Hello,

We sell toys under our own brand and have them built under contract. For next season we want a small toy quadcopter inside a ring guard, with a two-stick radio handset in the box, for children of eight and up. They throw it like a flying disc; it catches itself, hovers and turns somersaults. At dusk it should glow all round. We expect to sell 100,000 sets a year.

The aircraft should be no more than 115 mm across and 30 mm high, and weigh no more than 25 g. One charge should give 0.07 h of hovering, a little over four minutes, and the radio should reach 20 m. It will be flown indoors and in calm air outside. It will hit walls and furniture, so no flat wall may reach a propeller, and it must survive a fall of 1.5 m onto a hard floor. The child must see at a glance which way it points.

It is charged by the USB lead that we already pack with other toys. This gives 4.2 V, at most 1 A, through a two-pin plug of 1.25 mm pitch. The handset runs on ordinary AA cells of any make: up to 14.5 mm in diameter and 49.2 to 50.5 mm long. It must suit small hands and stay within 135 mm wide, 90 mm deep and 70 mm high. The whole set, cells included, should weigh no more than 165 g.

The set must pass EN 71-1 and EN IEC 62115. In particular, the cover over the AA cells may open only with a tool, and no loose screw may come away.

Staff on our contractors' lines change often. If two parts look alike but aren't, an assembler should be able to see a mix-up before the toy is packed.

Regards,
Product manager, flying toys

---

**What the fall and the throw ask for**

A 21 g aircraft that falls 1.5 m brings 0.021 × 9.81 × 1.5 = 0.31 J to the floor, often on one spot of its rim. That sizes the guard. The throw and the somersault need clearly more lift than weight, and the hovering time sets the cell. Every gram spent on the guard is taken from both.

**Two thin rings instead of one band**

The obvious guard is a plain band. At 15.5 mm high and 0.8 mm thick it weighs about 3.5 g, and its stiffness against a knock from the side is 15.5 × 0.8³ / 12 = 0.66 mm⁴. Two channel-shaped rings, 3.8 mm wide with 0.8 mm walls, weigh 3.3 g together and give about 9 mm⁴ each, some 27 times as much in all. I estimate that they give 5 to 9 mm in a fall between two posts. The band would give about √27 = 5.2 times that, 26 mm or more, but a flat floor meets the propellers after 51 − (26.6 × cos 45° + 17.5) = 14.7 mm there. I take the rings.

The guard is 102 mm across. Its four posts stand in line with the motors, where a tip comes closest: 2.1 mm from the spoke's upswept end. Posts midway between the motors would leave the rim free to bend at just that place.

The material must bend a long way. I estimate 6.5 to 7.5% strain from 1.5 m. ABS yields at two or three percent; PP impact copolymer yields at about 9%. Dyed and thin, PP also passes light. Four lamps on the board under the arms shine down through windows of 2.4 × 4.4 mm and light the walls.

**Where the guard divides**

The two channels face each other across a 9.1 mm gap. Moulded in one piece, they would need slides all round the rim. So roof, motor pods, spokes, posts and upper ring are one moulding, and the lower ring is another. Four tenons on the ring enter sockets in the posts and are welded by ultrasound. Each tenon's root is 0.15 mm a side larger than its socket over 1.2 mm, and that excess melts.

**Four rotors in the circle**

The motors sit 26.6 mm from the centre, so neighbours are 37.6 mm apart. Propellers of 35 mm leave 2.6 mm between tips; larger ones soon use up either that gap or the one at the spokes. The blades turn 20.8 mm above the floor, between the rings. The hubs end at 23.4 mm, below the upper ring's top at 25.5 mm, so the aircraft can land upside down on a flat floor without resting on them.

Each propeller is pressed straight onto a bought 6 × 12 mm coreless motor, with no gears.

- **Full throttle:** each rotor needs 0.33 mN m at 33,000 rpm. The motor gives 0.47 mN m/A × (0.86 − 0.15 A) = 0.33 mN m, and 0.9 mN m stalled.
- **Hover at 26,500 rpm:** the torque falls to 0.33 × (26.5/33)² = 0.21 mN m.
- **Lift:** I estimate 9 g a rotor. Less a tenth lost on arms and spokes, 4 × 9 × 0.9 / 21 = 1.5 times the weight.

The motor's own two bushes carry the shaft. The can is pressed into a 5.95 mm bore in the upper frame, up to a lip, and that seat alone locates it. The lower shell's pod has 0.15 mm of room all round the can, because two mouldings never shrink quite alike. Its four fingers guard the can's foot and serve as landing feet.

**Cell, switch and board**

Four motors at full power take 4 × 0.86 = 3.4 A. A 120 mAh lithium polymer pouch rated 30C gives 3.6 A, and the charging lead's 4.2 V suits one such cell. It lies between foam pads under a 0.8 mm FR4 board, in a box whose floor stays 0.4 mm clear of the ground.

A main switch for 3.4 A would be large. Instead, a tiny 50 mA slide switch feeds only the regulator; with it open, pull-downs hold all four motor transistors off. The board also carries the gyroscope and accelerometer that let the aircraft catch itself, and a shunt by which the firmware limits the cell's current and cuts a blocked rotor.

Wired straight to the cell, the charging lead's 1 A would charge 120 mAh at 1 / 0.12 = 8C, which can set the cell alight. So the current passes a 5.1 ohm resistor and a transistor, and a second transistor throttles the first as soon as the resistor drops 0.6 V at most. At the resistor's nominal value that holds the charging to 0.6 / 5.1 = 0.118 A, just under 1C, and the cell is bought to bear 1C. A resistor 5% low would let through 0.124 A, so before release it must become 5.6 ohm: 0.6 / (0.95 × 5.6) = 0.113 A. The resistor is a fusible one, because a short across the socket's pins would put 4.2² / 5.1 = 3.5 W into it.

**Telling front from back, and left hand from right**

Two neighbouring propellers are white and two are black, so the aircraft flies along a diagonal. Each colour has one propeller of each hand, so colour can't show the hand. The clockwise ones have a pip under each blade, and their spokes have a pip underneath. The motors differ by the colours of their leads.

**A handset round two AA cells**

Two cells give 3 V, enough for processor and radio down to 2.3 V. Four would add 46 g and bring the set to 193 g, over the limit. Stacked, two cells would take the handset to almost 70 mm, the whole height allowed; side by side they leave it at 63 mm.

The bought stick modules stand 65 mm apart. Throttle is held by friction and the other three axes are sprung. A sprung throttle would need the aircraft to hold its own height, which takes another sensor. Each cap's neck stops on the rim of its opening at 25°, so a hard thumb is stopped by the case and not inside the module.

The door hooks in at one end and has one screw at the other. The screw's 2.2 mm thread can't slip through the door's 1.7 mm hole, so it stays with the door.

**How the pieces are made**

At 100,000 sets a year all the plastic pieces are injection moulded: PP for the aircraft, PA6 for propellers, ABS for the handset. That asks for even walls, about 1° of draft, and 3° where the mould's halves shut on each other at windows and gaps. The cell contacts are stamped from 0.3 mm steel and nickel plated, the springs are coiled, the foam is die cut, and both circuit boards are etched and soldered in panels. Motors, cells, stick modules, switches, sockets and screws are bought.

**Leads, assembly and repair**

The aircraft is built on its back.

1. Weld on the lower ring, before any electronics are near.
2. Lay the board on four spigots, press in the motors and solder their leads in the open.
3. Solder in the cell and lay it between its pads.
4. Slip the lower shell over everything, drive four 1.4 × 5 mm screws, and press on the propellers.

The motor leads rise through a 0.55 mm gap behind each pod's inner finger, so the shell comes off without unsoldering. Each radio has a 31 mm wire aerial, a quarter wave at 2.4 GHz.

The handset is built on its deck: buttons, then the finished board, then the lower case. A keyed plug joins the cell leads to the board while the case lies open.

**Check against the request**

- Aircraft size: met as drawn, 102 of 115 mm across and 25.5 of 30 mm high. The ribs against fingers must keep within the 4.5 mm of height left.
- Aircraft mass: 21 g on estimate without the ribs against fingers; to be worked out with them and any larger cell, for which 4 g are left.
- Hovering for 0.07 h: to be tested. At an estimated 1.6 A it uses 0.07 × 1.6 = 0.112 Ah of 0.120 Ah, so there is almost no reserve. Hovering power grows with weight to the power of 1.5, so 1 g of ribs against fingers takes it all: 1.6 × (22 / 21)^1.5 = 1.72 A, and 0.07 × 1.72 = 0.120 Ah. If they weigh more, the cell must grow too.
- Throw, catch and somersault: to be tested; lift is 1.5 times weight.
- Radio reach of 20 m: to be tested.
- No flat wall reaches a propeller: met at rest, as the tips reach 26.6 + 17.5 = 44.1 mm from the centre and the guard 51 mm; to be tested in a hard knock.
- Fall of 1.5 m: to be tested. The margin between 7.5% and 9% strain is thin.
- Glow: to be tested.
- Direction seen at a glance: to be tested with the propellers turning, at dusk too.
- Mix-ups visible: met, by colours and pips; swapped stick modules show when the throttle springs back.
- Charging lead: plug and voltage met, with a two-pin 1.25 mm socket. Current: 0.118 A of the cell's 0.120 A, but not with the resistor's tolerance, so its value must rise as told above; the limiter is to be tested with the cell.
- AA cells: met for the whole range of sizes. Two of 14.5 mm take 29 mm of the bay's 29.8 mm, which is 14.8 mm high, and the springs, 8 mm long when free, are pressed to 5.9 mm by the shortest cell and 4.6 mm by the longest.
- Handset size: met, 119 × 80 × 63 mm over grips, buttons and sticks, of 135 × 90 × 70 mm. Whether it suits small hands is to be tested; the grips taper from 31 to 23 mm.
- Set mass: 147 g of 165 g on estimate, without the ribs. With the 4 g left for them and a larger cell it would be 151 g; to be weighed.
- Cover: met, it opens only with a tool. Captive screw: to be tested; it can't slip out of the door, but it could be wound back out. Keeping fingers from the propellers: missed, as told below. The rest of both standards: to be tested.

The propellers are open above and below, so a finger can reach them there, and a small one also through the 9.1 mm gap between the rings. The need to keep fingers from them is missed, and that can't stay in a toy that children throw by hand: before release, ribs above, below and beside the blades must keep a child's finger out, the upper ones on a piece that goes on after the propellers, and what they cost in mass, lift and hovering time has to be worked out. The model doesn't yet have these ribs, and it still has the 120 mAh cell.

One weak spot stays open. A steady push of some 9 N up or down on the lower ring, midway between posts, is the guard's weakest case by estimate, and a child's hand can push harder. The ribs beside the blades must tie the two rings together there, and the guard must then be worked out anew.

I accept two others. Motors and cell are soldered, so changing one needs an iron. A charge takes some three hours by estimate, because the limiter's resistor slows it as the cell fills.

design.py (build123d, millimetres) builds the pieces and their assembly, and ends with product, the parts list, where each made piece names the folder of its shop programs. Its other words: bodies: what moves as one, the first standing still; joins: how the copies of a body hold; joints: a tree, each at 0 in the pose drawn; holds_by: the pair that keeps a setting, or hand, or load; stops: copies that meet at the end of a range; followers: pushed along until they touch; cables: drawn only; order: each copy with the way it comes from, and how far; show: about six seconds of the product at work; yearly: how many are made in a year; spec: the ratings, loads, sizes and flows of such a product; drives: what moves each axis; balances: it walks, flies, swims or balances; tolerances: datums, sizes and fits that matter, by piece. Part 1 of 2:

FILE: design.py
"""Ring-guard toy quadcopter and its two-stick handset."""

from functools import cache
from math import cos, hypot, radians, sin, sqrt, tan

from build123d import *


DRAFT = 1
SHUT = 3  # lean of the edges of windows and gaps, where a mould's halves shut on each other
CUT, KEEP = Mode.SUBTRACT, Mode.INTERSECT

# ---- Aircraft: arms along x and y, feet on z = 0 ----
skin, flank_skin, roof_skin = 0.8, 0.9, 1  # wall of lower shell and rings, of the upper frame's flanks, and of its roof
edge_r = 0.3  # blend on roof, pods and spokes
guard_d, ring_w, ring_h = 102, 3.8, 3.3
ring_r = (guard_d - ring_w) / 2
ring_in, ring_out = ring_r - ring_w / 2, guard_d / 2
lower_rim, upper_rim = 13.2, 22.3  # the open sides of the two rings face each other
post_w, post_web, post_plate = 4.3, 3.6, 1
tenon_size, tenon_l, tenon_turn = (2.5, 1.9), 3, 22.5  # the last: from the lower ring's gates to its tenons
weld_bite, weld_l, tenon_play = 0.3, 1.2, 0.2  # shear joint: each tenon's root is this much wider than its socket, over this height; the play of its tip takes the melt
spoke_root, spoke_knee = (29, 13), (45.2, 15.9)  # radius and height of its back
spoke_keel = (29.7, 7.9), (ring_in, 11.8)
spoke_w, spoke_sweep = (6.6, 4.7), 3
spoke_solid, spoke_hollow = 31.6, 33.5  # radii between which its channel deepens
pip_d, pip_h, spoke_pip, blade_pip = 1, 0.3, 40, 3.5  # marks under the clockwise propellers and their spokes

motor_at, motor_d, motor_l, motor_z = 26.6, 6, 12, 2.2
motor_top = motor_z + motor_l
shaft_d, shaft_l, motor_grip, motor_play = 0.8, 4.8, 0.05, 0.1
pod_band, prop_band = [-0.08, 0], [-0.03, 0.03]  # limits of the two press bores, held by fitted core pins
cage_play = 0.3  # the upper pod alone locates each can; the lower one leaves room for the two mouldings' shrinkage
pod_d, pod_foot, pod_top = 8.6, 6.3, 13.6
collar_d, collar_top, collar_hole = 7.8, 15.4, 4.2
cage_d, finger_w, ledge_d = 7.9, 2.5, 4.8  # the fingers' width is that at their root
flank_r, waist, star_tip = 18.4, 12.3, 25
roof_z, belly_z, dome_r = 16.8, 3.7, 23
board_z, board_t = 9.2, 0.8
board_top = board_z + board_t
screw_at, screw_seat, screw_well = 17, 7.7, 3.1
spigot_d, spigot_z, spigot_play = 2.4, 8.6, 0.1  # on each screw boss, through the board and into the lower shell
lamp_window, lamp_at = (2.4, 4.4), 20.7  # under each arm
lead_d, lead_gap, lead_notch = 0.45, 0.55, 3.6  # the gap lies between the can and the inner finger
lead_pads = (20.9, 1.55)  # along and beside the arm
lead_hole, cell_hole, board_hole = 0.6, 0.8, spigot_d + spigot_play

# The cell box lies along the flight axis, a diagonal. Socket and switch are at its far end
FLIGHT = Rot(0, 0, 45)
box_l, box_w, box_r, box_z = 23.8, 19.8, 1.6, 0.4  # under the body and clear of the floor, so that the feet land first
box_floor = box_z + skin
cell_l, cell_t, cell_at = 17, 7, -1.6
cell_z = (box_floor + board_z - cell_t) / 2
cell_board = (1.6, 13, 3.2)  # the cell's protection board, folded over its tabs
cell_pads, aerial_pad = (10.6, 5.3), (-4.8, 11.1)
foam_l, foam_t = 14, 0.7  # a pad on each face of the cell, squeezed to 0.5
socket_size, socket_at = (4.6, 4.4, 3.4), 9.9
switch_size, switch_at, switch_throw = (2.7, 6.7, 1.5), 9.9, 1.5  # MSK-12C02
switch_pegs, switch_hole, socket_tabs = 3, 0.9, 3
SWITCH_PINS, switch_pin_x = (2.25, -0.75, -2.25), -1.75  # y of its on, common and off terminal as it hangs under the board

prop_z, hub_d, hub_l, hub_head = 14.7, 2.9, 8.7, 3.1
prop_grip, prop_square, prop_vent = 0.05, 0.72, 0.5
blade_z, blade_t, blade_edge, blade_camber = 6.1, (0.7, 0.6), 0.2, 0.05  # thickness at root and tip
AEROFOIL = [(0, 0), (0.08, 0.65), (0.3, 1), (0.6, 1), (0.85, 0.6), (1, 0)]  # share of the chord from the nose, and of the thickness over the edges'
# radius, chord in plan, pitch angle
BLADE = [(0.6, 2.1, 30), (3, 3.1, 27), (5.5, 4.3, 23), (8, 5, 20), (10.5, 5.3, 17), (13, 5, 15), (15, 4.2, 14), (16.5, 2.9, 13), (17.2, 1.7, 13), (17.5, 0.8, 13)]
# name, arm's direction, blades' angle to the arm, hand (1: anticlockwise from above)
ROTORS = [("right", 0, 88, 1), ("far", 90, 90, -1), ("left", 180, 90, 1), ("near", 270, 95, -1)]

# ---- Handset: deck on z = 0, sticks on the x axis, grips toward -y ----
wall = 2
stick_x, stick_tilt, pivot_z = 32.5, 25, -6.9
lobe_r, lobe_y = 19.2, -0.7  # the body round each stick
front_y = lobe_y - lobe_r
scallop_r, scallop_y = 22, -16.6
crest_r, crest_y, saddle_r = 20, 23.5, 14
floor_z, deck_edge, bilge_r = -27.6, 1.8, 13.5
seam_z, seam_knee, seam_back = -15.2, -4, -11
shoulder_x, shoulder_y, shoulder_z = (14.3, 40.2), 26.8, -3.5
shoulder_edge, shoulder_floor, shoulder_lean = 0.9, -21, 5
shoulder_flare = (28, 16)  # of its inner and outer side
bezel_d, bezel_h, crown_r = 34.6, 3.2, 18
gate_w, gate_r = 19.8, 7
grip_root, grip_r = (37.3, -13, seam_z), (15.3, 11.5)
grip_l, grip_splay, grip_droop, grip_blend = 31.5, 23, 31, 5
grip_reach, grip_drop = grip_l * cos(radians(grip_droop)), grip_l * sin(radians(grip_droop))
LABEL = [(0, 18.3), (7, 16.7), (11.7, 12.7), (12.8, 8), (9.8, 5.1), (5, 6), (0, 6.8)]
VENTS, vent_w, vent_h = (-3.6, 0, 3.6), 2.1, 5  # for the buzzer
lamp_y, lamp_d = 1.8, 3
slider_y, slider_size, slider_throw, slider_play = -6.3, (16, 7), 2, 0.3
slider_window = (slider_size[0] + slider_throw + 0.7, slider_size[1] + 2 * slider_play)
slider_wings, wings_top, slider_grip = (12, 10), -wall - slider_play, 0.04
button_x, button_size, button_out, button_throw = 26, (11, 4.2), 3.4, 0.25
button_free, flange_t, keeper_x, keeper_t = 0.4, 1, 5, 1.6  # free play between stem and plunger; ribs behind the flange
button_y, button_z = shoulder_y - wall - 0.25, seam_back + button_size[1] / 2 + 0.2

dome_out, dome_wall, dome_skirt = 16, 1.3, 71
neck_d, cap_d, cap_z, cap_ribs, cap_pips = 5.2, 16.6, 19.5, 20, 14
lever_d, lever_flat, lever_l = 4, 3, 12
module_w, module_h = 16, 11.2
MODULE_LEGS = [(x, y) for x in (-6.3, 6.3) for y in (-5, 5)]
POT_PINS, pot_at = (-2.5, 0, 2.5), -9.5
pcb_top, pcb_t = -13.6, 1.6
pcb_z = pcb_top - pcb_t
wire_hole, pin_hole, leg_hole = 0.9, 1, 1.4
PCB_EDGE = [(40, -14), (45.5, -8), (45.5, 8), (39.5, 14), (31.3, 14), (31.3, 21.2), (17.5, 21.2), (13, 16)]
PCB_EAR = [(-41, -17.2), (-28, -17.2), (-25, -14)]  # for the supply's socket and fuse
PCB_CORNERS = [*PCB_EDGE, *[(-x, y) for x, y in PCB_EDGE[:0:-1]], *PCB_EAR]
PCB_PILOTS, pcb_pilot_d, pcb_pilot_l = [(-17.5, -11.8), (17.5, -11.8)], 2, 3.4
pcb_pilot_hole = pcb_pilot_d + 0.1
PCB_SCREWS = [(x, y) for x in (-12.5, 12.5) for y in (-10.2, 11.5)]
slide_size, slide_lever, slide_lever_z = (8.6, 4.4, 4.7), 2, -4.9  # SS-12D07 with a 4 mm lever
SLIDE_PINS, SLIDE_LEGS, LAMP_PINS = (-2, 0, 2), (-4.1, 4.1), (-1.27, 1.27)
tact_y, tact_h, tact_l = 18.2, 4, 3.85
TACT_PINS = [(-2.25, 0, pin_hole), (2.25, 0, pin_hole), (-3.5, -2.5, leg_hole), (3.5, -2.5, leg_hole)]
# JST PH socket under the board, its mouth toward the left grip
supply_at, supply_pitch, supply_hole = (-37.5, -13.6), 2, 0.75
supply_size, supply_mouth, plug_nose, plug_back = (5.9, 7.6, 4.8), -6.25, (4.8, 4.8, 3.4), 2
SUPPLY_PADS = [(supply_at[0] + s * supply_pitch / 2, supply_at[1]) for s in (1, -1)]  # plus, minus
handset_aerial = (15, 6)
# x, y, and the height at which the two bosses meet
CASE_SCREWS = [(s * x, y, z) for s in (-1, 1) for x, y, z in ((35.6, 20.8, -17), (47.7, -37.4, -31))]
pilot_d, clear_d, boss_d, well_d, well_floor, well_boss = 1.7, 2.4, 4.8, 4.8, 1.6, 8.4

# Bay for two IEC LR6 cells, 14.5 across at most and 49.2 to 50.5 long
aa_d, aa_l, aa_pitch = 14.3, 50.3, 14.7
bay_l, bay_w, bay_h, bay_y, bay_roof, bay_wall = 56.4, 29.8, 14.8, 3.3, -18.6, 1.45
aa_z, door_z = bay_roof - bay_h / 2, bay_roof - bay_h
AA_Y = (bay_y + aa_pitch / 2, bay_y - aa_pitch / 2)  # of the plus and the minus tag
hump_x, hump_ends, hump_r, door_t = (-32.4, 37), (9, 14), 3, 1.7
hump_z, door_to, door_screw_x = door_z - door_t, 33.2, -29
# The door's screw backs its whole thread out into a clear bore of the case before the thread reaches the door
door_sink, door_thread, door_bore, door_bore_l = 0.5, 4, 2.6, 4.3
door_waist = door_t - door_sink + door_bore_l
hook_w, hook_l, hook_t, hook_z = 10, 1.5, 1.4, door_z + door_t + 0.25
strip_t, contact_w, contact_h, contact_top = 0.3, 9.8, 12, -21
nose_d, nose_h, nose_y = 2.6, 0.6, aa_z - contact_top + contact_h
barb_y, barb_l, barb_h, barb_bite = 2, 1.5, 0.3, 0.2
tag_w, tag_l, tag_hole, tag_room = 2.6, 4.2, 1, 2  # room for the iron round each tag
contact_x = bay_l / 2 - 0.05
pole_x = contact_x - strip_t - nose_h  # where a cell's plus pole bears
# 1.7 N/mm: 3.6 N on the shortest cell, 5.8 N on the longest
spring_d, spring_wire, spring_coils, spring_free = 5, 0.5, 4, 8
spring_l = contact_x - strip_t + pole_x - aa_l


# ---- Shapes that several pieces use ----
def post(d, z0, z1, draft=DRAFT):
    """A round boss or pin, d across at z0, that narrows toward z1."""
    at, h = Plane((0, 0, z0), z_dir=(0, 0, z1 - z0)), abs(z1 - z0)
    return Solid.make_cone(d / 2, d / 2 - h * tan(radians(draft)), h, at) if draft else Solid.make_cylinder(d / 2, h, at)


def prism(sketch, z0, z1, lean=DRAFT):
    """The sketch drawn from z0 to z1, its sides leaning in."""
    with BuildPart() as p:
        extrude(Pos(0, 0, z0) * sketch, abs(z1 - z0), dir=(0, 0, z1 - z0))
        if lean:
            draft([f for f in p.faces() if abs(f.normal_at().Z) < 0.5], Plane((0, 0, z0), z_dir=(0, 0, z1 - z0)), lean)
    return p.part


def pad(length, width, z0, z1, at=(0, 0), r=0, lean=DRAFT):
    """An oblong rib, pad or pocket that narrows toward z1."""
    with BuildSketch() as s:
        with Locations(at):
            RectangleRounded(length, width, r) if r else Rectangle(length, width)
    return prism(s.sketch, z0, z1, lean)


def turned(*points):
    """A solid of revolution about z, through (radius, z)."""
    with BuildPart() as p:
        with BuildSketch(Plane.XZ):
            Polygon(*points, align=None)
        revolve(axis=Axis.Z)
    return p.part


def outline(*points, r=0):
    with BuildSketch() as s:
        Polygon(*points, align=None)
        if r:
            fillet(s.vertices(), r)
    return s.sketch


# ---- Aircraft ----
def star(inset, z0, z1, lean):
    """The four-pointed body between two heights."""
    with BuildPart() as p:
        add(post(2 * star_tip, z0, z1, 0))
        with PolarLocations(waist + flank_r, 4, 45):
            add(post(2 * (flank_r + inset), z0, z1, -lean), mode=CUT)
    return p.part


def lens(base, rim, pole):
    """What lies between a flat base and the domed roof or belly."""
    sag = pole - rim
    with BuildPart() as p:
        with BuildSketch(Plane.XZ):
            with BuildLine():
                Polyline((0, pole), (0, base), (motor_at, base), (motor_at, rim), (dome_r, rim))
                TangentArc((0, pole), (dome_r, pole - sag), tangent=(1, 0))
            make_face()
        revolve(axis=Axis.Z)
    return p.part


def ring(rim, way, inset=0):
    """A guard ring with its flat side at rim and its round back up (1) or down (-1); with inset, its channel."""
    half, straight = ring_w / 2 - inset, ring_h - ring_w / 2
    lean = straight * tan(radians(1.5 * DRAFT))
    a, b = (ring_r - half + lean, rim + way * straight), (ring_r + half - lean, rim + way * straight)
    with BuildPart() as p:
        with BuildSketch(Plane.XZ):
            with BuildLine():
                Polyline(a, (ring_r - half, rim), (ring_r + half, rim), b)
                TangentArc(a, b, tangent=(lean, way * straight))
            make_face()
        revolve(axis=Axis.Z)
    return p.part


def keel(x):
    """A point of the spokes' lower edge."""
    (x0, z0), (x1, z1) = spoke_keel
    return x, z0 + (z1 - z0) * (x - x0) / (x1 - x0)


def spoke_sides(inset=0):
    (x0, _), (w0, w1) = spoke_root, (w / 2 - inset for w in spoke_w)
    return prism(outline((x0 - 1, -w0), (ring_r, -w1), (ring_r, w1), (x0 - 1, w0)), pod_foot, upper_rim + 2, 0.7)


def inside_guard():
    """The cone that the spokes end on, just clear of the lower ring."""
    return turned((0, 0), (ring_in - upper_rim * tan(radians(SHUT)), 0), (ring_in, upper_rim), (ring_in + skin / 2, upper_rim), (ring_in + skin / 2, 2 * upper_rim), (0, 2 * upper_rim))


def spoke_back(x):
    """The height of a spoke's back."""
    (x0, z0), (x1, z1) = spoke_root, spoke_knee
    return z0 + (z1 - z0) * (x - x0) / (x1 - x0)


def spoke():
    """The spoke along +x: solid at the pod, then a channel, open downward, that sweeps up into the upper ring."""
    x0, (x1, z1), end = spoke_root[0], spoke_knee, ring_in - 0.5 - skin
    with BuildPart() as channel:
        extrude(Plane.XZ * outline((x0, pod_foot), (end, pod_foot), (end - 0.2, z1 + 0.2), (x1, z1 - 0.7),
                                   (spoke_hollow, spoke_back(spoke_hollow) - skin), (spoke_solid, board_top), (x0, board_top)), pod_d, both=True)
        add(spoke_sides(flank_skin), mode=KEEP)
    with BuildPart() as p:
        with BuildSketch(Plane.XZ) as side:
            Polygon(keel(x0), keel(ring_r), (ring_r, upper_rim + 1.3), (ring_in + 0.2, upper_rim + 1.3), (ring_in - 0.6, upper_rim + 0.1), spoke_knee, spoke_root, align=None)
            fillet(side.vertices().sort_by_distance((*spoke_knee, 0))[0], spoke_sweep)
        extrude(amount=pod_d, both=True)
        add(spoke_sides(), mode=KEEP)
        fillet([e for e in p.edges() if abs(e.center().Y) > 1 and x0 + 1 < e.center().X < ring_in - 0.5 and e.center().Z > spoke_root[1]], edge_r)
        add(inside_guard(), mode=KEEP)
        add(channel.part, mode=CUT)
    return p.part


def guard_post():
    """The T-shaped post between the rings, on +x."""
    with BuildPart() as p:
        add(pad(2 * post_plate, post_w, upper_rim, lower_rim, at=(ring_out, 0), lean=0.6))
        add(pad(ring_w + 1, post_web, upper_rim, lower_rim, at=(ring_r - 1, 0), lean=0.6))
        add(post(guard_d, upper_rim, lower_rim, 0.6), mode=KEEP)
        add(post(2 * ring_in - skin, upper_rim, lower_rim, SHUT), mode=CUT)  # the web ends within the spoke's end wall
    return p.part


def socket_notch():
    return FLIGHT * pad(4, socket_size[1] + 0.8, board_top - 1, board_top + socket_size[2] + 0.25, at=(waist, 0), lean=SHUT)


def switch_notch():
    return FLIGHT * pad(3, 5.2, board_z + 1, board_z - switch_size[2] - 0.1, at=(waist + 0.1, 0), lean=SHUT)


def pod_room():
    """What each spoke's root leaves free for the board and the lower pod."""
    return post(pod_d + 0.3, board_top, 0, -SHUT)


def tenon(top, more=0):
    """The socket in a post; wider or narrower, the root and the tip of the lower ring's tenon."""
    return pad(*(size + more for size in tenon_size), lower_rim, top, r=0.4 + more / 2, lean=0.6)


@cache
def make_upper_frame():
    """Roof shell with the motor collars, spokes, posts and upper ring, in one moulding. Each can is pressed in up to its collar's lip."""
    bore, spigot = (motor_d - motor_grip) / 2, spigot_d / 2
    with BuildPart() as roof:
        add(star(0, board_top, roof_z + 1, 2))
        add(lens(board_top, pod_top, roof_z), mode=KEEP)
        fillet([e for e in roof.edges() if e.bounding_box().min.Z > pod_top - 0.1 and min(abs(e.center().X), abs(e.center().Y)) > 2 and e.geom_type != GeomType.LINE], edge_r)
    with BuildPart() as room:
        add(star(flank_skin, board_top - 0.01, roof_z, 2))
        add(lens(board_z, pod_top - roof_skin, roof_z - roof_skin), mode=KEEP)
        with PolarLocations(screw_at, 4):
            add(post(spigot_d + 0.8, board_top - 0.5, roof_z, -DRAFT), mode=CUT)
        with PolarLocations(motor_at, 4):
            add(post(motor_d + 2 * skin, board_top - 0.5, roof_z, -DRAFT), mode=CUT)
    with BuildPart() as pod:
        add(post(pod_d, board_top, pod_top))
        fillet(pod.edges().sort_by(Axis.Z)[-1], edge_r)
        add(post(collar_d, pod_top - edge_r, collar_top, 2))
        fillet(pod.edges().sort_by(Axis.Z)[-1], 2 * edge_r)
    with BuildPart() as arm:
        add(spoke())
        with Locations((motor_at, 0)):
            add(pod_room(), mode=CUT)
            add(pod.part)
        add(guard_post())
    with BuildPart() as channel:
        add(ring(upper_rim, 1, skin))
        with PolarLocations(ring_r, 4):
            add(pad(2 * ring_w, post_w + 0.2, upper_rim - 1, upper_rim + ring_h, lean=-DRAFT), mode=CUT)
    with BuildPart() as p:
        add(ring(upper_rim, 1))
        add(channel.part, mode=CUT)
        with PolarLocations(0, 4):
            add(arm.part)
        add(roof.part)
        add(room.part, mode=CUT)
        with PolarLocations(motor_at, 4):
            add(turned((0, board_top), (bore + 0.3, board_top), (bore + 0.08, board_top + 0.4), (bore, motor_top - 2.8), (bore, motor_top),
                       (collar_hole / 2, motor_top), (collar_hole / 2, collar_top), (0, collar_top)), mode=CUT)
        with PolarLocations(screw_at, 4):  # spigots, with pilot holes for 1.4 mm screws
            add(turned((0, board_top), (spigot, board_top), (spigot - 0.02, spigot_z + 0.4), (spigot - 0.2, spigot_z), (0, spigot_z)))
            add(turned((0, spigot_z), (0.7, spigot_z), (0.56, spigot_z + 0.3), (0.51, spigot_z + 4.9), (0, spigot_z + 4.9)), mode=CUT)
        with PolarLocations(ring_r, 4):
            add(tenon(upper_rim + 1), mode=CUT)
        with PolarLocations(spoke_pip, 2, 90):
            add(post(pip_d, spoke_back(spoke_pip) - skin / 2, spoke_back(spoke_pip) - skin - 2 * pip_h, 5))
        add(socket_notch(), mode=CUT)
    return p.part


@cache
def make_lower_ring():
    """Each tenon's tip finds its post; ultrasound melts the wider root into the socket until the post's foot seats. A nest backs the post's walls."""
    with BuildPart() as channel:
        add(ring(lower_rim, -1, skin))
        with PolarLocations(ring_r, 4, tenon_turn):
            add(pad(2 * ring_w, post_web - 0.2, lower_rim + 1, lower_rim - ring_h, lean=-DRAFT), mode=CUT)
    with BuildPart() as peg:
        add(tenon(lower_rim + tenon_l, -tenon_play))
        chamfer(peg.edges().group_by(Axis.Z)[-1], 0.25)
        add(tenon(lower_rim + weld_l, weld_bite))
    with BuildPart() as p:
        add(ring(lower_rim, -1))
        add(channel.part, mode=CUT)
        with PolarLocations(ring_r, 4, tenon_turn):
            add(peg.part)
    return p.part


def motor_seat():
    """The lower pod's bore slips over the can; its fingers guard the can's foot and end in a ledge. The leads turn under the can and rise behind the inner finger, in a way that is open toward the rim."""
    r, ledge = (motor_d + cage_play) / 2, motor_z - motor_play
    with BuildPart() as p:
        add(turned((0, skin), (ledge_d / 2 - 0.05, skin), (ledge_d / 2, ledge), (r, ledge), (r + 0.07, board_z - 0.4), (r + 0.3, board_z), (0, board_z)))
        add(pad(motor_d / 2 + lead_gap, finger_w + 0.3, skin, board_z, at=(-(motor_d / 2 + lead_gap) / 2, 0), lean=-0.6))
        add(pad(motor_d / 2, lead_notch, pod_foot + skin, board_z, at=(-motor_d / 2 - lead_gap, 0), lean=-DRAFT))
    return p.part


def fingers():
    """The cross that a pod's four fingers and its foot are cut from."""
    return [pad(pod_d + 1, finger_w, pod_foot, 0, lean=SHUT), pad(finger_w, pod_d + 1, pod_foot, 0, lean=SHUT)]


def lamp_opening():
    return pad(*lamp_window, pod_foot - 2, board_z - 1, at=(lamp_at, 0), r=0.6)


@cache
def make_lower_shell():
    with BuildPart() as belly:
        add(star(0, board_z, belly_z - 1, 3))
        add(lens(board_z, pod_foot, belly_z), mode=KEEP)
        add(FLIGHT * pad(box_l, box_w, pod_foot, box_z, r=box_r))
        fillet(belly.edges().group_by(Axis.Z)[0], 0.6)
    with BuildPart() as room:
        add(star(skin, board_z + 0.01, belly_z, 3))
        add(lens(board_top, pod_foot + skin, belly_z + skin), mode=KEEP)
        add(FLIGHT * pad(box_l - 2 * skin, box_w - 2 * skin, pod_foot, box_floor, r=box_r - skin))
        with PolarLocations(screw_at, 4):  # bosses for the screws, tied to both walls
            add([post(screw_well + 2 * skin - 0.2, board_top, belly_z, -DRAFT), pad(2.4, 12, board_top, belly_z, lean=-DRAFT)], mode=CUT)
        with PolarLocations(motor_at, 4):
            add(post(pod_d - 0.6, board_top, belly_z, -DRAFT), mode=CUT)
        add(FLIGHT * pad(skin, 8, 3.5, 0, at=(cell_at + cell_l / 2 + 0.9, 0), lean=-DRAFT), mode=CUT)  # the cell's stop
    with BuildPart() as pod:
        add(fingers())
        with BuildPart(mode=KEEP) as cage:
            add(post(cage_d, pod_foot, 0))
            add(pad(cage_d / 2, finger_w + 1, pod_foot, 0, at=(cage_d / 4 - motor_d / 2 - lead_gap - skin, 0), lean=0.6))  # the inner finger stands off for the leads
            fillet(cage.faces().sort_by(Axis.Z)[0].edges(), 0.5)
        add(post(pod_d, board_z, pod_foot, 2))
    with BuildPart() as p:
        add(belly.part)
        with PolarLocations(motor_at, 4):
            add(pod.part)
        add(room.part, mode=CUT)
        with PolarLocations(motor_at, 4):
            add(motor_seat(), mode=CUT)
        with PolarLocations(screw_at, 4):
            add(post(screw_well, belly_z, screw_seat), mode=CUT)
            add(turned((0, screw_seat), (0.78, screw_seat), (0.78, spigot_z), (board_hole / 2, spigot_z), (board_hole / 2, board_z - 0.3), (board_hole / 2 + 0.2, board_z), (0, board_z)), mode=CUT)
        with PolarLocations(0, 4):
            add(lamp_opening(), mode=CUT)
        add(switch_notch(), mode=CUT)
    return p.part


def flight_board_outline():
    """The body's own outline, with the flight axis along x."""
    with BuildSketch() as s:
        Circle(star_tip)
        with PolarLocations(waist + flank_r, 4):
            Circle(flank_r, mode=CUT)
        with PolarLocations(motor_at, 4, 45):
            Circle(pod_d / 2)
        fillet(s.vertices().filter_by(lambda v: hypot(v.X, v.Y) < motor_at), 1)
        with PolarLocations(motor_at, 4, 45):
            Circle((motor_d + 0.2) / 2, mode=CUT)
    return s.sketch


@cache
def make_flight_board():
    with BuildPart() as p:
        extrude(flight_board_outline(), board_t)
        with PolarLocations(screw_at, 4, 45):
            Hole(board_hole / 2)
        with PolarLocations(lead_pads[0], 4, 45):
            with GridLocations(0, 2 * lead_pads[1], 1, 2):
                Hole(lead_hole / 2)
        with Locations((switch_at, 0)):
            with GridLocations(0, switch_pegs, 1, 2):
                Hole(switch_hole / 2)
        with Locations(aerial_pad):
            Hole(lead_hole / 2)
        with Locations(*[(cell_pads[0], s * cell_pads[1]) for s in (-1, 1)]):
            Hole(cell_hole / 2)
    return p.part


def blade_section(x, chord, pitch, hand):
    """A cambered aerofoil with a fine nose and tail, its leading edge high."""
    slope, (root, tip) = tan(radians(pitch)), blade_t
    thick = min(root + (tip - root) * x / BLADE[-1][0], blade_edge + 0.2 * chord)
    back, face = ([(x, hand * (0.5 - u) * chord, blade_z + slope * (0.5 - u) * chord + 4 * blade_camber * chord * u * (1 - u) + side * (blade_edge + (thick - blade_edge) * share) / 2)
                   for u, share in AEROFOIL] for side in (1, -1))
    with BuildLine() as s:
        Spline(*back)
        Line(back[-1], face[-1])
        Spline(*face[::-1])
        Line(face[0], back[0])
    return Face(Wire(s.edges()))


@cache
def make_propeller(hand):
    """Origin at the foot of the hub. It is pressed onto the 0.8 mm shaft up to a shoulder; a square relief leaves four lands, which crush."""
    bore, deep = (shaft_d - prop_grip) / 2, motor_top + shaft_l - prop_z
    with BuildPart() as blade:
        loft([blade_section(*row, hand) for row in BLADE])
    with BuildPart() as p:
        with BuildSketch(Plane.XZ):
            with BuildLine():
                Polyline((hub_head / 2, blade_z + 1.1), (hub_head / 2, blade_z - 1.1), (hub_d / 2, blade_z - 1.4), (hub_d / 2 - 0.08, 0), (bore + 0.3, 0),
                         (bore, 0.6), (bore, deep), (prop_vent / 2, deep), (prop_vent / 2, hub_l), (0.75, hub_l))
                TangentArc((hub_head / 2, blade_z + 1.1), (0.75, hub_l), tangent=(-0.03, 1))
            make_face()
        revolve(axis=Axis.Z)
        with PolarLocations(0, 2):
            add(blade.part)
        if hand < 0:
            with PolarLocations(blade_pip, 2):
                add(post(pip_d, blade_z + pip_h / 2, blade_z - 2 * pip_h, 5))
        add(pad(prop_square, prop_square, 0, deep - 0.2, lean=0), mode=CUT)
    return p.part


@cache
def make_motor_can():
    """Coreless motor, fixed part: can, end cap with brushes, magnet, and a sintered bush at each end."""
    r, bore = motor_d / 2, shaft_d / 2 + 0.02
    return turned((0, 0), (r - 0.2, 0), (r, 0.2), (r, motor_l - 0.3), (r - 0.3, motor_l), (1, motor_l), (1, motor_l + 0.3), (bore, motor_l + 0.3),
                  (bore, 3.4), (2.2, 3.4), (2.2, motor_l - 0.6), (r - 0.25, motor_l - 0.6), (r - 0.25, 1.5), (bore, 1.5), (bore, 0.6), (0, 0.6))


@cache
def make_motor_rotor():
    """Its turning part: shaft, commutator and the cup of the winding."""
    r, top = shaft_d / 2, motor_l + shaft_l
    return turned((0, 0.65), (r, 0.65), (r, 1.6), (0.7, 1.6), (0.7, 2.5), (2.6, 2.5), (2.6, motor_l - 1), (2.35, motor_l - 1), (2.35, 3.3),
                  (r, 3.3), (r, top - 0.1), (r - 0.1, top), (0, top))


def make_flight_cell():
    """Pouch cell; both leads leave the protection board on its +x end."""
    with BuildPart() as p:
        Box(cell_l, cell_l, cell_t, align=(Align.CENTER, Align.CENTER, Align.MIN))
        fillet(p.edges(), 1.2)
        length, width, height = cell_board
        add(pad(2 * length, width, cell_t - 1.2 - height, cell_t - 1.2, at=(cell_l / 2, 0), r=0.5, lean=0))
    return p.part


def make_cell_pad():
    with BuildPart() as p:
        with BuildSketch():
            RectangleRounded(foam_l, foam_l, 1)
        extrude(amount=foam_t)
    return p.part


def make_charge_socket():
    """Two pins at 1.25 mm pitch in a keyed shell; the mouth faces +x."""
    length, width, height = socket_size
    with BuildPart() as p:
        add(pad(length, width, 0, height, lean=0))
        add(pad(length, width - 0.8, 0.4, height - 0.9, at=(1.2, 0), lean=0), mode=CUT)
        add(pad(length, 1.8, 0.4, height - 0.4, at=(1.2, 0), lean=0), mode=CUT)
        with GridLocations(0, 1.25, 1, 2):
            add(pad(3.4, 0.35, 1.2, 1.55, lean=0))
        add(pad(1.8, 2 * socket_tabs + 0.8, 0, 0.25, at=(0.2, 0), lean=0))
    return p.part


def make_flight_switch():
    """Side-acting slide switch; it hangs under the board, its knob toward +x."""
    length, width, height = switch_size
    with BuildPart() as p:
        add(pad(length, width, 0, -height, lean=0))
        add(pad(1.66, 3.06 + switch_throw, -0.22, -height + 0.22, lean=0), mode=CUT)
        add(pad(length, 1.4 + switch_throw, -0.3, -height + 0.3, at=(1, 0), lean=0), mode=CUT)
        with GridLocations(0, switch_pegs, 1, 2):
            add(post(switch_hole - 0.15, 0, 0.5, 0))
        with Locations(*[(switch_pin_x, y) for y in SWITCH_PINS]):
            add(pad(1.2, 0.4, 0, -0.15, lean=0))
    return p.part


def make_flight_switch_knob():
    height = switch_size[2]
    with BuildPart() as p:
        add(pad(1.6, 3, -0.25, -height + 0.25, lean=0))
        add(pad(3, 1.3, -0.35, -height + 0.35, at=(1.5, 0), lean=0))
    return p.part


@cache
def make_screw(d, length, head_d, head_h):
    """Pan-head thread-forming screw with a cross recess; the shank points to -z."""
    with BuildPart() as p:
        add(turned((0, -length), (0.1 * d, -length), (d / 2, 0.8 * d - length), (d / 2, 0), (head_d / 2, 0), (head_d / 2, 0.55 * head_h), (head_d / 3, head_h), (0, head_h)))
        with Locations((0, 0, head_h)):
            with PolarLocations(0, 2, 0, 180):
                Box(0.55 * head_d, 0.12 * head_d, 1.1 * head_h, mode=CUT)
    return p.part


# ---- Handset ----
def grip_place(side):
    """Origin at the root of the left (-1) or right (1) grip, x along it in plan."""
    x, y, z = grip_root
    return Pos(side * x, y, z) * Rot(0, 0, side * grip_splay - 90)


def grip(side, inset=0):
    """A cone between two balls."""
    r0, r1 = (r - inset for r in grip_r)
    s = (r0 - r1) / grip_l
    c = sqrt(1 - s * s)
    a, b = (r0 * s, r0 * c), (grip_l + r1 * s, r1 * c)
    with BuildPart() as p:
        with BuildSketch(Plane(grip_place(side) * Rot(0, grip_droop, 0) * Rot(-60, 0, 0))):
            with BuildLine():
                TangentArc((-r0, 0), a, tangent=(0, 1))
                Line(a, b)
                TangentArc((grip_l + r1, 0), b, tangent=(0, 1))
                Line((grip_l + r1, 0), (-r0, 0))
            make_face()
        revolve(axis=Axis.X.located(grip_place(side) * Rot(0, grip_droop, 0)))
    return p.part


@cache
def under_seam(lift=0, reach=90):
    """All that lies below the seam, which follows the widest line of body and grips."""
    (r0, r1), deep = grip_r, -reach
    lead = (r0 - r1) / grip_reach
    with BuildPart() as p:
        with BuildSketch(Plane.YZ):
            Polygon((-reach, deep), (reach, deep), (reach, seam_back + lift), (shoulder_y - 2 * wall, seam_back + lift), (seam_knee, seam_z + lift), (-reach, seam_z + lift), align=None)
        extrude(amount=reach, both=True)
        for side in (-1, 1):
            with BuildSketch(Plane(grip_place(side) * Rot(90, 0, 0))):
                Polygon((r0 * lead, lift), (grip_reach + r1 * lead, lift - grip_drop), (2 * reach, lift - grip_drop), (2 * reach, 1 + lift), (r0 * lead, 1 + lift), align=None)
            extrude(amount=2 * reach, both=True, mode=CUT)
    return p.part


def body_plan(inset=0):
    with BuildSketch() as s:
        with Locations((-stick_x, lobe_y), (stick_x, lobe_y)):
            Circle(lobe_r - inset)
        with Locations((0, front_y + inset)):
            Rectangle(2 * stick_x, lobe_r, align=(Align.CENTER, Align.MIN))
        with Locations((0, crest_y - crest_r)):
            Circle(crest_r - inset)
        with Locations((0, scallop_y - scallop_r)):
            Circle(scallop_r + inset, mode=CUT)
        fillet(s.vertices().filter_by(lambda v: v.Y > 0 and 10 < abs(v.X) < 25), saddle_r + inset)
        fillet(s.vertices().filter_by(lambda v: v.Y < 0 and 5 < abs(v.X) < 20), 8 - inset)
    return s.sketch


def shoulder_plan(side, inset=0):
    (x0, x1), (a0, a1), y = shoulder_x, map(radians, shoulder_flare), shoulder_y - inset
    inner = lambda v: (side * (x0 + inset / cos(a0) - (shoulder_y - v) * tan(a0)), v)
    outer = lambda v: (side * (x1 - inset / cos(a1) + (shoulder_y - v) * tan(a1)), v)
    return outline(*[inner(y), inner(8), outer(8), outer(y)][::side], r=3 - inset)


def trunk(way, start):
    """The body, blended into both grips, between the deck (1) or the floor (-1) and the far side."""
    level = Plane((0, 0, 0 if way > 0 else floor_z), z_dir=(0, 0, way))
    with BuildPart() as p:
        extrude(Pos(0, 0, 2 * floor_z) * body_plan(), -2.4 * floor_z)
        draft([f for f in p.faces() if abs(f.normal_at().Z) < 0.5], Plane((0, 0, start), z_dir=(0, 0, way)), DRAFT)
        add([grip(side) for side in (-1, 1)])
        fillet(p.edges(Select.NEW), grip_blend)
        split(bisect_by=level, keep=Keep.BOTTOM)
        fillet(p.faces().sort_by(Axis.Z)[-1 if way > 0 else 0].edges(), deck_edge)
    return p.part


def case_half(way, inset=0):
    """The upper (1) or lower (-1) case's outside, uncut at the seam; with inset, the room in it."""
    start = (seam_z - 0.5 if way > 0 else seam_back + 0.5) - way * inset
    with BuildPart() as p:
        add(prism(body_plan(inset), start, (0 if way > 0 else floor_z) - way * inset) if inset else trunk(way, start))
        for side in (-1, 1):
            with BuildPart() as shoulder:
                add(prism(shoulder_plan(side, inset), start, (shoulder_z if way > 0 else shoulder_floor) - way * inset, DRAFT if way > 0 else shoulder_lean))
                if not inset:
                    fillet(shoulder.edges().group_by(Axis.Z)[-1 if way > 0 else 0], shoulder_edge)
        if way < 0:  # the underside rounds up toward each end
            with BuildSketch(Plane.XZ):
                with Locations((0, floor_z - 0.4 + inset)):
                    RectangleRounded(2 * (stick_x + lobe_r + 0.5 - inset), -2 * floor_z, bilge_r - inset, align=(Align.CENTER, Align.MIN))
            extrude(amount=4 * shoulder_y, both=True, mode=KEEP)
        if way < 0 or inset:
            add([grip(side, inset) for side in (-1, 1)])
    return p.part


def lip(inset, lift, more=0):
    """The tongue on the lower case's rim, front and back; a little larger, its rebate."""
    with BuildPart() as p:
        add(prism(body_plan(inset), seam_z - 1, seam_back + 2))
        add(under_seam(lift), mode=KEEP)
        add(prism(outline((-21 - more, -30), (21 + more, -30), (21 + more, 0), (8 + more, 0), (8 + more, 30), (-8 - more, 30), (-8 - more, 0), (-21 - more, 0)), floor_z, 0, 0), mode=KEEP)
    return p.part


def crown(r, foot):
    """The part above foot of a ball about the stick's pivot."""
    with BuildPart() as p:
        with BuildSketch(Plane.XZ):
            with BuildLine():
                edge = (sqrt(r ** 2 - (foot - pivot_z) ** 2), foot)
                TangentArc((0, pivot_z + r), edge, tangent=(1, 0))
                Polyline(edge, (0, foot), (0, pivot_z + r))
            make_face()
        revolve(axis=Axis.Z)
    return p.part


def button_window(side):
    return pad(button_size[0] + 0.2, 3 * wall, button_z + button_size[1] / 2 + 0.2, seam_back - 1, at=(side * button_x, shoulder_y), lean=-SHUT)


def buzzer_vents():
    return [pad(vent_w, 3 * wall, seam_back - 1, seam_back + vent_h, at=(x, crest_y), lean=SHUT) for x in VENTS]


@cache
def make_upper_case():
    sticks, pilot = [(-stick_x, 0), (stick_x, 0)], pcb_pilot_d / 2
    keeper_y = button_y - flange_t - button_free - 2 * button_throw - keeper_t / 2
    ledge, ledge_z = slider_throw + 1.4, wings_top - slider_play
    with BuildPart() as bezel:
        add(post(bezel_d + 0.1, -deck_edge - 0.5, bezel_h))
        fillet(bezel.edges().sort_by(Axis.Z)[-1], 1)
        add(crown(crown_r, bezel_h))
    with BuildPart() as room:
        add(case_half(1, wall))
        with Locations(*sticks):
            add(crown(dome_out + 0.5, -2 * wall))
        with Locations(*PCB_SCREWS):
            add(post(boss_d, pcb_top, 0, -0.6), mode=CUT)
        for x, y, z in CASE_SCREWS:
            add(Pos(x, y) * post(boss_d, z, 0, -0.6), mode=CUT)
    with BuildPart() as p:
        add(case_half(1))
        with Locations(*sticks):
            add(bezel.part)
        add(under_seam(), mode=CUT)
        for x, y, z in CASE_SCREWS:
            add(Pos(x, y) * post(boss_d, z, z + 8, -0.6))
        with Locations(*PCB_SCREWS):
            add(post(boss_d, pcb_top, pcb_top + 8, -0.6))
        add(room.part, mode=CUT)
        add(lip(wall / 2 - 0.05, 1.4, 0.2), mode=CUT)
        with Locations(*PCB_PILOTS):  # these find the board before slider, lamp and plungers meet the case
            add(turned((0, -wall / 2), (pilot + 0.2, -wall / 2), (pilot, pcb_top + 0.3), (pilot, pcb_z), (pilot / 2, pcb_top - pcb_pilot_l), (0, pcb_top - pcb_pilot_l)))
        with Locations((-button_x, keeper_y), (button_x, keeper_y)):  # ribs that keep each button upright in its window
            with GridLocations(2 * keeper_x, 0, 2, 1):
                add(pad(keeper_t, keeper_t, shoulder_z - wall / 2, seam_back + 1))
        add(pad(ledge, slider_window[1] + 2, -wall / 2, ledge_z - 1.2, at=(slider_window[0] / 2 - slider_throw + ledge / 2, slider_y)))  # floor of the slider's recess
        with Locations(*sticks):  # each stick's neck stops against this opening
            add(pad(gate_w, gate_w, bezel_h, crown_r, r=gate_r, lean=0), mode=CUT)
        with BuildSketch():  # the label's recess
            with BuildLine():
                Spline(*LABEL, *[(-x, y) for x, y in LABEL[-2:0:-1]], periodic=True)
            make_face()
        extrude(amount=-0.4, mode=CUT)
        for side in (-1, 1):
            with BuildSketch(Plane.XY.offset(shoulder_z)):  # a shallow panel on each shoulder
                add(shoulder_plan(side, 1.8))
                add(body_plan(-0.2), mode=CUT)
            extrude(amount=-0.4, mode=CUT)
            add(button_window(side), mode=CUT)
        add(buzzer_vents(), mode=CUT)
        add(pad(*slider_window, ledge_z, 1, at=(0, slider_y), r=1.2, lean=-DRAFT), mode=CUT)
        add(Pos(0, lamp_y) * post(lamp_d + 0.2, -2 * wall, 1, 0), mode=CUT)
        with Locations(*PCB_SCREWS):
            add(post(pilot_d, pcb_top, -wall, 0.5), mode=CUT)
        for x, y, z in CASE_SCREWS:
            add(Pos(x, y) * post(pilot_d, z, z + 11, 0.5), mode=CUT)
    return p.part


def hump_plan(inset=0):
    """The bay's outline, drawn out on the left for the door's screw and on the right for its hook; with inset, the room over the hook."""
    x, y = bay_l / 2 + 0.4, bay_w / 2 + bay_wall
    half = [(hump_x[1], hump_ends[1] / 2), (x, y), (-x, y), (hump_x[0], hump_ends[0] / 2)]
    with BuildSketch() as s:
        with Locations((0, bay_y)):
            Polygon(*half, *[(u, -v) for u, v in half[::-1]], align=None)
        fillet(s.vertices(), hump_r)
        if inset:
            offset(amount=-inset)
            split(bisect_by=Plane.YZ)
    return s.sketch


def hump():
    with BuildPart() as p:
        add(prism(hump_plan(), shoulder_floor + wall / 2, hump_z, 0.6))
        fillet(p.edges().group_by(Axis.Z)[0], 1)
    return p.part


def door_room(gap=0):
    length = door_to + gap - hump_x[0] + 0.2
    return pad(length, bay_w + 2 * bay_wall + 0.4, hump_z - 1, door_z, at=(door_to + gap - length / 2, bay_y), lean=0)


def tag_notch(y):
    return pad(2 * tag_room + strip_t, tag_w + 2 * tag_room, contact_top - 0.4, pcb_z, at=(strip_t / 2 - contact_x, y), lean=-DRAFT)


@cache
def make_lower_case():
    grooves = [(-1, y, contact_w) for y in AA_Y] + [(1, bay_y, contact_w + aa_pitch)]
    pilot_top = door_bore_l + door_thread + 0.8
    with BuildPart() as room:
        add(case_half(-1, wall))
        add(prism(hump_plan(1.7), shoulder_floor + 2 * wall, door_z + door_t))
        add(pad(bay_l + 2 * bay_wall + 0.4, bay_w + 2 * bay_wall + 0.2, hump_z, bay_roof + 1.2, at=(0, bay_y), r=1, lean=0.6), mode=CUT)
        with Locations((-bay_l / 2, 0), (bay_l / 2, 0)):  # posts that bear the board under the sticks
            add(post(2.4, bay_roof, pcb_z), mode=CUT)
        add(Pos(door_screw_x, bay_y) * post(boss_d, door_z + pilot_top + 1.3, door_z, -DRAFT), mode=CUT)
        for x, y, z in CASE_SCREWS:
            add(Pos(x, y) * post(well_boss, z + 1, z - 20, -DRAFT), mode=CUT)
    with BuildPart() as p:
        add(case_half(-1))
        add(hump())
        add(under_seam(), mode=KEEP)
        add(lip(wall / 2 + 0.1, 1.2))
        for x, y, z in CASE_SCREWS:
            add(Pos(x, y) * post(well_boss, z + 1, z - 3, -DRAFT))
        add(room.part, mode=CUT)
        add(door_room(0.15), mode=CUT)
        add(pad(bay_l - 2.8, bay_w + 0.2, hump_z, bay_roof, at=(0, bay_y), lean=0.5), mode=CUT)
        for end, y, width in grooves:  # each contact is pushed up a pair of grooves, which its barbs bite into
            x, top, foot = end * (contact_x - strip_t / 2), strip_t / 2 + 0.03, strip_t / 2 + 0.17
            with BuildSketch(Plane.XZ.offset(-y)):
                Polygon((x - foot, hump_z), (x + foot, hump_z), (x + top, contact_top), (x - top, contact_top), align=None)
            extrude(amount=width / 2 + barb_h - barb_bite, both=True, mode=CUT)
            add(pad(3, width - 1.2, hump_z, contact_top, at=(end * (contact_x - strip_t - 1.3), y), lean=0.6), mode=CUT)
        add([tag_notch(y) for y in AA_Y], mode=CUT)
        add(pad(hook_l + hook_t + 0.6, hook_w + 0.4, hump_z, door_z + 2 * door_t, at=(door_to - (hook_l + hook_t + 0.3) / 2, bay_y), lean=0), mode=CUT)
        add(Pos(door_screw_x, bay_y, door_z) * turned((0, 0), (door_bore / 2 + 0.05, 0), (door_bore / 2, door_bore_l - 0.3), (pilot_d / 2, door_bore_l + 0.1),
                                                      (pilot_d / 2 - 0.04, pilot_top), (0, pilot_top)), mode=CUT)
        for x, y, z in CASE_SCREWS:
            add(Pos(x, y) * turned((0, z - 20), (well_d / 2 + 0.3, z - 20), (well_d / 2, z - well_floor), (clear_d / 2, z - well_floor), (clear_d / 2, z),
                                   (boss_d / 2 + 0.1, z), (boss_d / 2 + 0.15, z + 0.6), (boss_d / 2 + 0.45, z + 1), (0, z + 1)), mode=CUT)
    return p.part


@cache
def make_battery_door():
    with BuildPart() as p:
        add(hump())
        add(door_room(), mode=KEEP)
        with Locations((0, bay_y)):
            with GridLocations(0, bay_w - 1.5, 1, 2):  # rails that centre it in the bay
                add(pad(bay_l - 12, 1.2, door_z, door_z + 1.5))
            add(pad(hook_t, hook_w, door_z, hook_z, at=(door_to - hook_t / 2, 0), lean=0))
            add(pad(hook_t + hook_l, hook_w, hook_z, hook_z + hook_t, at=(door_to + (hook_l - hook_t) / 2, 0), lean=0))
        with Locations((door_screw_x, bay_y, hump_z)):  # a land of 1.5 pitches, narrower than the thread, so that the screw stays in the door
            add(turned((0, 0), (2.1, 0), (2.05, door_sink), (pilot_d / 2, door_sink), (pilot_d / 2, door_t), (0, door_t)), mode=CUT)
    return p.part


def lever_section(less=0):
    with BuildSketch() as s:
        Circle((lever_d - less) / 2)
        Rectangle(lever_d, lever_flat - less, mode=KEEP)
    return s.sketch


@cache
def make_thumb_cap():
    """Dome, neck and ribbed head; origin at the stick's pivot."""
    top, rim, neck = cap_z - pivot_z, cap_d / 2, neck_d / 2
    inner, socket = dome_out - dome_wall, lever_d / 2 + 1.1
    skirt = (dome_out * sin(radians(dome_skirt)), dome_out * cos(radians(dome_skirt)))
    on = lambda ball, r: (r, sqrt(ball ** 2 - r ** 2))
    brow, brim = (4.1, top), (rim - 0.1, top - 2.3)
    with BuildPart() as rib:
        with BuildSketch(Plane.XZ):
            Polygon((brow[0] + 0.1, top - 0.5), (brim[0] - 0.1, brim[1] - 0.3), (brim[0] - 0.15, brim[1] + 0.4), (brow[0] + 0.2, top + 0.15), align=None)
        extrude(amount=0.4, both=True)
    with BuildPart() as p:
        with BuildSketch(Plane.XZ) as s:
            with BuildLine():
                RadiusArc(on(dome_out, neck), skirt, dome_out)
                hem = (sqrt(inner ** 2 - (skirt[1] - 0.8) ** 2), skirt[1] - 0.8)
                Polyline(skirt, (skirt[0] + 0.02, hem[1]), hem)
                RadiusArc(on(inner, socket + 0.15), hem, inner)
                Polyline(on(inner, socket + 0.15), (socket, lever_l - 5.5), (0, lever_l - 5.5), (0, top - 0.5), (brow[0] - 0.5, top - 0.5), (brow[0] - 0.3, top), brow, brim,
                         (rim, top - 3.1), (neck, top - 4.6), on(dome_out, neck))
            make_face()
            fillet([s.vertices().sort_by_distance((*at, 0))[0] for at in ((neck, top - 4.6), on(dome_out, neck))], 1)
        revolve(axis=Axis.Z)
        with PolarLocations(0, cap_ribs, 180 / cap_ribs):
            add(rib.part)
        with PolarLocations(2.9, cap_pips):
            add(post(0.8, top - 0.5, top - 0.1, 20))
        add(prism(lever_section(0.04), lever_l - 6, lever_l, 0), mode=CUT)  # pressed onto the lever's flats; the bezel traps the dome
        add(post(2.6, lever_l, top - 2.2), mode=CUT)
    return p.part

@cache
def make_slider():
    """Origin on the deck's level. Its wings are trapped under the deck, and its stem is pressed onto the switch's lever."""
    foot, socket = pcb_top + slide_size[2] + slider_play, slide_lever - slider_grip
    with BuildPart() as p:
        add(pad(*slider_size, wings_top, 0.1, r=1.1))
        add(pad(3.9, 3.6, 0.1, 3.5, r=0.4))
        with GridLocations(1.3, 0, 3, 1):
            add(pad(0.8, 3, 3.5, 3.8, lean=10))
        add(pad(*slider_wings, wings_top, wings_top - 1.1, r=0.5))
        with GridLocations(9.4, 0, 2, 1):
            add(pad(4.2, 4.6, wings_top - 1.2, -1.1, r=0.4), mode=CUT)
        add(pad(4.7, 4.7, wings_top, foot))
        add(pad(socket, socket, slide_lever_z, foot, lean=0), mode=CUT)
        add(pad(socket + 0.6, socket + 0.6, foot, foot + 0.7, lean=30), mode=CUT)
        add(post(1.7, slide_lever_z, 1.8), mode=CUT)
    return p.part


@cache
def make_shoulder_button():
    """Origin on the face of its flange; it points along +z. The flange ends above the seam (+y), so that the lower case passes it, and the stem has a ramp there for the plunger."""
    width, height = button_size
    out, stem = shoulder_y + button_out - button_y, button_y - tact_y - tact_l - button_free
    with BuildPart() as p:
        add(pad(width, height, 0, out, r=0.8))
        fillet(p.edges().group_by(Axis.Z)[-1], 0.6)
        add(pad(width + 2, height + 0.7, -flange_t, 0, at=(0, -0.3), r=0.5))
        with GridLocations(5.4, 0, 2, 1):
            add(pad(3.4, height - 2.1, -flange_t, out - 1.2, r=0.4), mode=CUT)
        add(pad(2, 3, -flange_t, -stem))
        chamfer(p.edges().group_by(Axis.Z)[0].sort_by(Axis.Y)[-1], 0.6)
    return p.part


def handset_board_outline():
    return outline(*PCB_CORNERS, r=1)


def module_pins():
    """Legs of a stick module and the pins of its two potentiometers: x, y, hole."""
    return [(x, y, leg_hole) for x, y in MODULE_LEGS] + [(pot_at, v, pin_hole) for v in POT_PINS] + [(v, pot_at, pin_hole) for v in POT_PINS]


def handset_board_holes():
    holes = [(x, y, clear_d) for x, y in PCB_SCREWS] + [(x, y, pcb_pilot_hole) for x, y in PCB_PILOTS] + [(x, y, supply_hole) for x, y in SUPPLY_PADS] + [(*handset_aerial, lead_hole)]
    holes += [(x, slider_y, wire_hole) for x in SLIDE_PINS] + [(x, slider_y, leg_hole) for x in SLIDE_LEGS] + [(x, lamp_y, wire_hole) for x in LAMP_PINS]
    for side in (-1, 1):
        holes += [(side * stick_x + x, y, d) for x, y, d in module_pins()]
        holes += [(side * button_x + x, tact_y + y, d) for x, y, d in TACT_PINS]
    return holes


@cache
def make_handset_board():
    with BuildPart() as p:
        extrude(handset_board_outline(), pcb_t)
        with BuildSketch():
            for x, y, d in handset_board_holes():
                with Locations((x, y)):
                    Circle(d / 2)
        extrude(amount=pcb_t, mode=CUT)
    return p.part


def leg(d=0.6):
    return post(d, 0, -pcb_t - 1.2, 0)


@cache
def make_stick_frame():
    """Stick module, fixed part: frame and two potentiometers; it stands on z = 0."""
    pivot = pivot_z - pcb_top
    with BuildPart() as p:
        add(pad(module_w, module_w, 0, module_h, r=0.8, lean=0))
        add(pad(module_w - 2, module_w - 2, 1.5, module_h, lean=0), mode=CUT)
        add([pad(3, 9.4, 0, module_h, at=(pot_at, 0), r=0.5, lean=0), pad(9.4, 3, 0, module_h, at=(0, pot_at), r=0.5, lean=0)])
        with Locations((0, 0, pivot)):
            Cylinder(1.53, module_w + 0.4, rotation=(0, 90, 0), mode=CUT)
        for x, y, d in module_pins():
            add(Pos(x, y) * leg(d - 0.3))
    return p.part


@cache
def make_stick_yoke():
    with BuildPart() as p:
        Box(module_w - 2.1, 7.4, 4)
        Cylinder(1.5, module_w, rotation=(0, 90, 0))
        Box(10.4, 5.1, 4, mode=CUT)
        Cylinder(1.03, 7.4, rotation=(90, 0, 0), mode=CUT)
    return p.part


@cache
def make_stick_lever():
    with BuildPart() as p:
        Cylinder(2.5, 5, rotation=(90, 0, 0))
        Cylinder(1, 7.2, rotation=(90, 0, 0))
        extrude(lever_section(), lever_l)
        chamfer(p.edges().group_by(Axis.Z)[-1], 0.3)
    return p.part


def make_slide_switch():
    length, width, height = slide_size
    with BuildPart() as p:
        add(pad(length, width, 0, height, lean=0))
        add(pad(4.06 + slider_throw, 3.06, 1.5, height - 0.5, lean=0), mode=CUT)
        add(pad(slide_lever + slider_throw + 0.1, slide_lever + 0.1, 2, height, lean=0), mode=CUT)
        with Locations(*[(x, 0) for x in SLIDE_PINS + SLIDE_LEGS]):
            add(leg())
    return p.part


def make_slide_lever():
    with BuildPart() as p:
        add(pad(4, 3, 1.53, slide_size[2] - 0.53, lean=0))
        add(pad(slide_lever, slide_lever, 2, slide_lever_z - pcb_top, lean=0))
        chamfer(p.edges().group_by(Axis.Z)[-1], 0.3)
    return p.part


@cache
def make_tact_switch():
    """Right-angle 6 mm tactile switch; origin between its contact pins, plunger toward +y."""
    with BuildPart() as p:
        add(pad(7.4, 3.5, 0, tact_h + 3.1, at=(0, 0.75), lean=0))
        with GridLocations(7, 0, 2, 1):
            add(pad(0.8, 2, 0, 2.5, at=(0, -2), lean=0))
        with Locations(*[(x, y) for x, y, _ in TACT_PINS]):
            add(leg(0.7))
        add(Pos(0, 0, tact_h) * Rot(-90, 0, 0) * turned((0, 0.8 - button_throw), (2.13, 0.8 - button_throw), (2.13, 2), (1.78, 2), (1.78, 2.5), (0, 2.5)), mode=CUT)
    return p.part


@cache
def make_tact_plunger():
    return turned((0, 0.8), (2.1, 0.8), (2.1, 2), (1.75, 2), (1.75, tact_l), (0, tact_l))


def make_lamp():
    """A 3 mm LED on its spacer; it stands on z = 0."""
    flange = -wall - 2.2 - pcb_top
    with BuildPart() as p:
        add(post(lamp_d, flange, flange + 5.2, 0))
        fillet(p.edges().sort_by(Axis.Z)[-1], lamp_d / 2 - 0.1)
        add(post(lamp_d + 0.9, 0, flange + 1, 0))
        with Locations(*[(x, 0) for x in LAMP_PINS]):
            add(leg())
    return p.part


def plug_key(grip=0, play=0):
    """The supply plug's nose with its key; with grip on the nose's sides and play at the key, the room in the socket."""
    (width, length, height), mid = plug_nose, -supply_size[2] / 2
    at = (0, supply_mouth + length / 2)
    return [pad(width - grip, length, mid + height / 2, mid - height / 2, at=at, lean=0), pad(1 + play, length, mid, -supply_size[2], at=at, lean=0)]


def make_supply_socket():
    """Origin between its pins, on the board's underside."""
    width, length, height = supply_size
    with BuildPart() as p:
        add(pad(width, length, 0, -height, at=(0, supply_mouth + length / 2), lean=0))
        add(plug_key(0.04, 0.2), mode=CUT)
        with GridLocations(supply_pitch, 0, 2, 1):
            add(pad(0.5, 0.5, 0, pcb_t + 1.8, lean=0))
    return p.part


def make_supply_plug():
    width, _, height = supply_size
    with BuildPart() as p:
        add(plug_key())
        add(pad(width - 0.1, plug_back, -0.3, -height, at=(0, supply_mouth - plug_back / 2), lean=0))
    return p.part


def contact_outline(poles):
    """A plate with its foot on y = 0 and a barb on each edge; a single one has a solder tag."""
    x = (contact_w + (poles - 1) * aa_pitch) / 2
    half = [(x, 0), (x, barb_y), (x + barb_h, barb_y), (x, barb_y + barb_l), (x, contact_h)]
    if poles == 1:
        half += [(tag_w / 2, contact_h), (tag_w / 2, contact_h + tag_l)]
    return half + [(-x, y) for x, y in half[::-1]]


@cache
def make_contact(poles):
    """It lies on z = 0. Each embossed nose bears a cell's plus pole, or centres a spring."""
    nose = lambda z: turned((0, z), (nose_d / 2 + nose_h, z), (nose_d / 2, z + nose_h), (0, z + nose_h))
    with BuildPart() as p:
        with BuildSketch():
            Polygon(*contact_outline(poles), align=None)
            if poles == 1:
                with Locations((0, contact_h + tag_l - tag_w / 2)):
                    Circle(tag_hole / 2, mode=CUT)
        extrude(amount=strip_t)
        with Locations((0, nose_y)):
            with GridLocations(aa_pitch, 0, poles, 1):
                add(nose(strip_t))
                add(nose(0), mode=CUT)
    return p.part


@cache
def make_cell_spring():
    """The coil's envelope, at its fitted length."""
    with BuildPart() as p:
        with BuildSketch():
            Circle(spring_d / 2)
            Circle(spring_d / 2 - spring_wire, mode=CUT)
        extrude(amount=spring_l)
    return p.part


@cache
def make_aa_cell():
    r = aa_d / 2
    return turned((0, 0), (r - 0.4, 0), (r, 0.5), (r, aa_l - 1.7), (r - 0.4, aa_l - 1.2), (2.55, aa_l - 1.2), (2.55, aa_l), (0, aa_l))


def make_door_screw():
    """Captive pan-head screw: a long plain waist, then a blunt 2.2 mm thread; origin under the head."""
    tip = -door_waist - door_thread
    with BuildPart() as p:
        add(turned((0, tip), (0.7, tip), (1.1, tip + 0.7), (1.1, -door_waist - 0.1), (0.75, -door_waist), (0.75, 0), (1.9, 0), (1.9, 0.7), (1.3, 1.2), (0, 1.2)))
        with Locations((0, 0, 1.2)):
            with PolarLocations(0, 2, 0, 180):
                Box(2.2, 0.5, 1.6, mode=CUT)
    return p.part


# ---- Places ----
rest_tilt, rest_h = 7.91, 37.32
CRAFT = Pos(0, 0, 0)
HANDSET = Pos(84, -84, rest_h) * Rot(0, 0, 36) * Rot(-rest_tilt, 0, 0)
SIDES = {"left": -1, "right": 1}
ARMS = [CRAFT * Rot(0, 0, arm) for _, arm, _, _ in ROTORS]
MOTORS = [arm * Pos(motor_at, 0, motor_z) for arm in ARMS]
PROPS = [arm * Pos(motor_at, 0, prop_z) * Rot(0, 0, turn) for arm, (_, _, turn, _) in zip(ARMS, ROTORS)]
BOX = CRAFT * FLIGHT
STICKS = [HANDSET * Pos(side * stick_x, 0, pivot_z) for side in SIDES.values()]
TACTS = [HANDSET * Pos(side * button_x, tact_y, pcb_top) for side in SIDES.values()]
UPSIDE_DOWN = Rot(180, 0, 0)


def contact_place(end, y):
    return HANDSET * Plane((end * contact_x, y, contact_top - contact_h), x_dir=(0, -end, 0), z_dir=(-end, 0, 0)).location


def at(place, x=0, y=0, z=0):
    return [round(v, 3) for v in (place * Pos(x, y, z)).position]


def way(place, x, y, z):
    return [round(v, 5) for v in (place * Pos(x, y, z)).position - place.position]


if __name__ == "__main__":
    small_screw, case_screw = make_screw(1.4, 5, 2.7, 1.1), make_screw(2.2, 6.5, 4.2, 1.7)
    assembly = Compound(children=[
        CRAFT * make_lower_shell(),  # Lower shell-1
        CRAFT * make_upper_frame(),  # Upper frame-1
        CRAFT * Rot(0, 0, -tenon_turn) * make_lower_ring(),  # Lower ring-1
        BOX * Pos(0, 0, board_z) * make_flight_board(),  # Flight board-1
        BOX * Pos(socket_at, 0, board_top) * make_charge_socket(),  # Charge socket-1
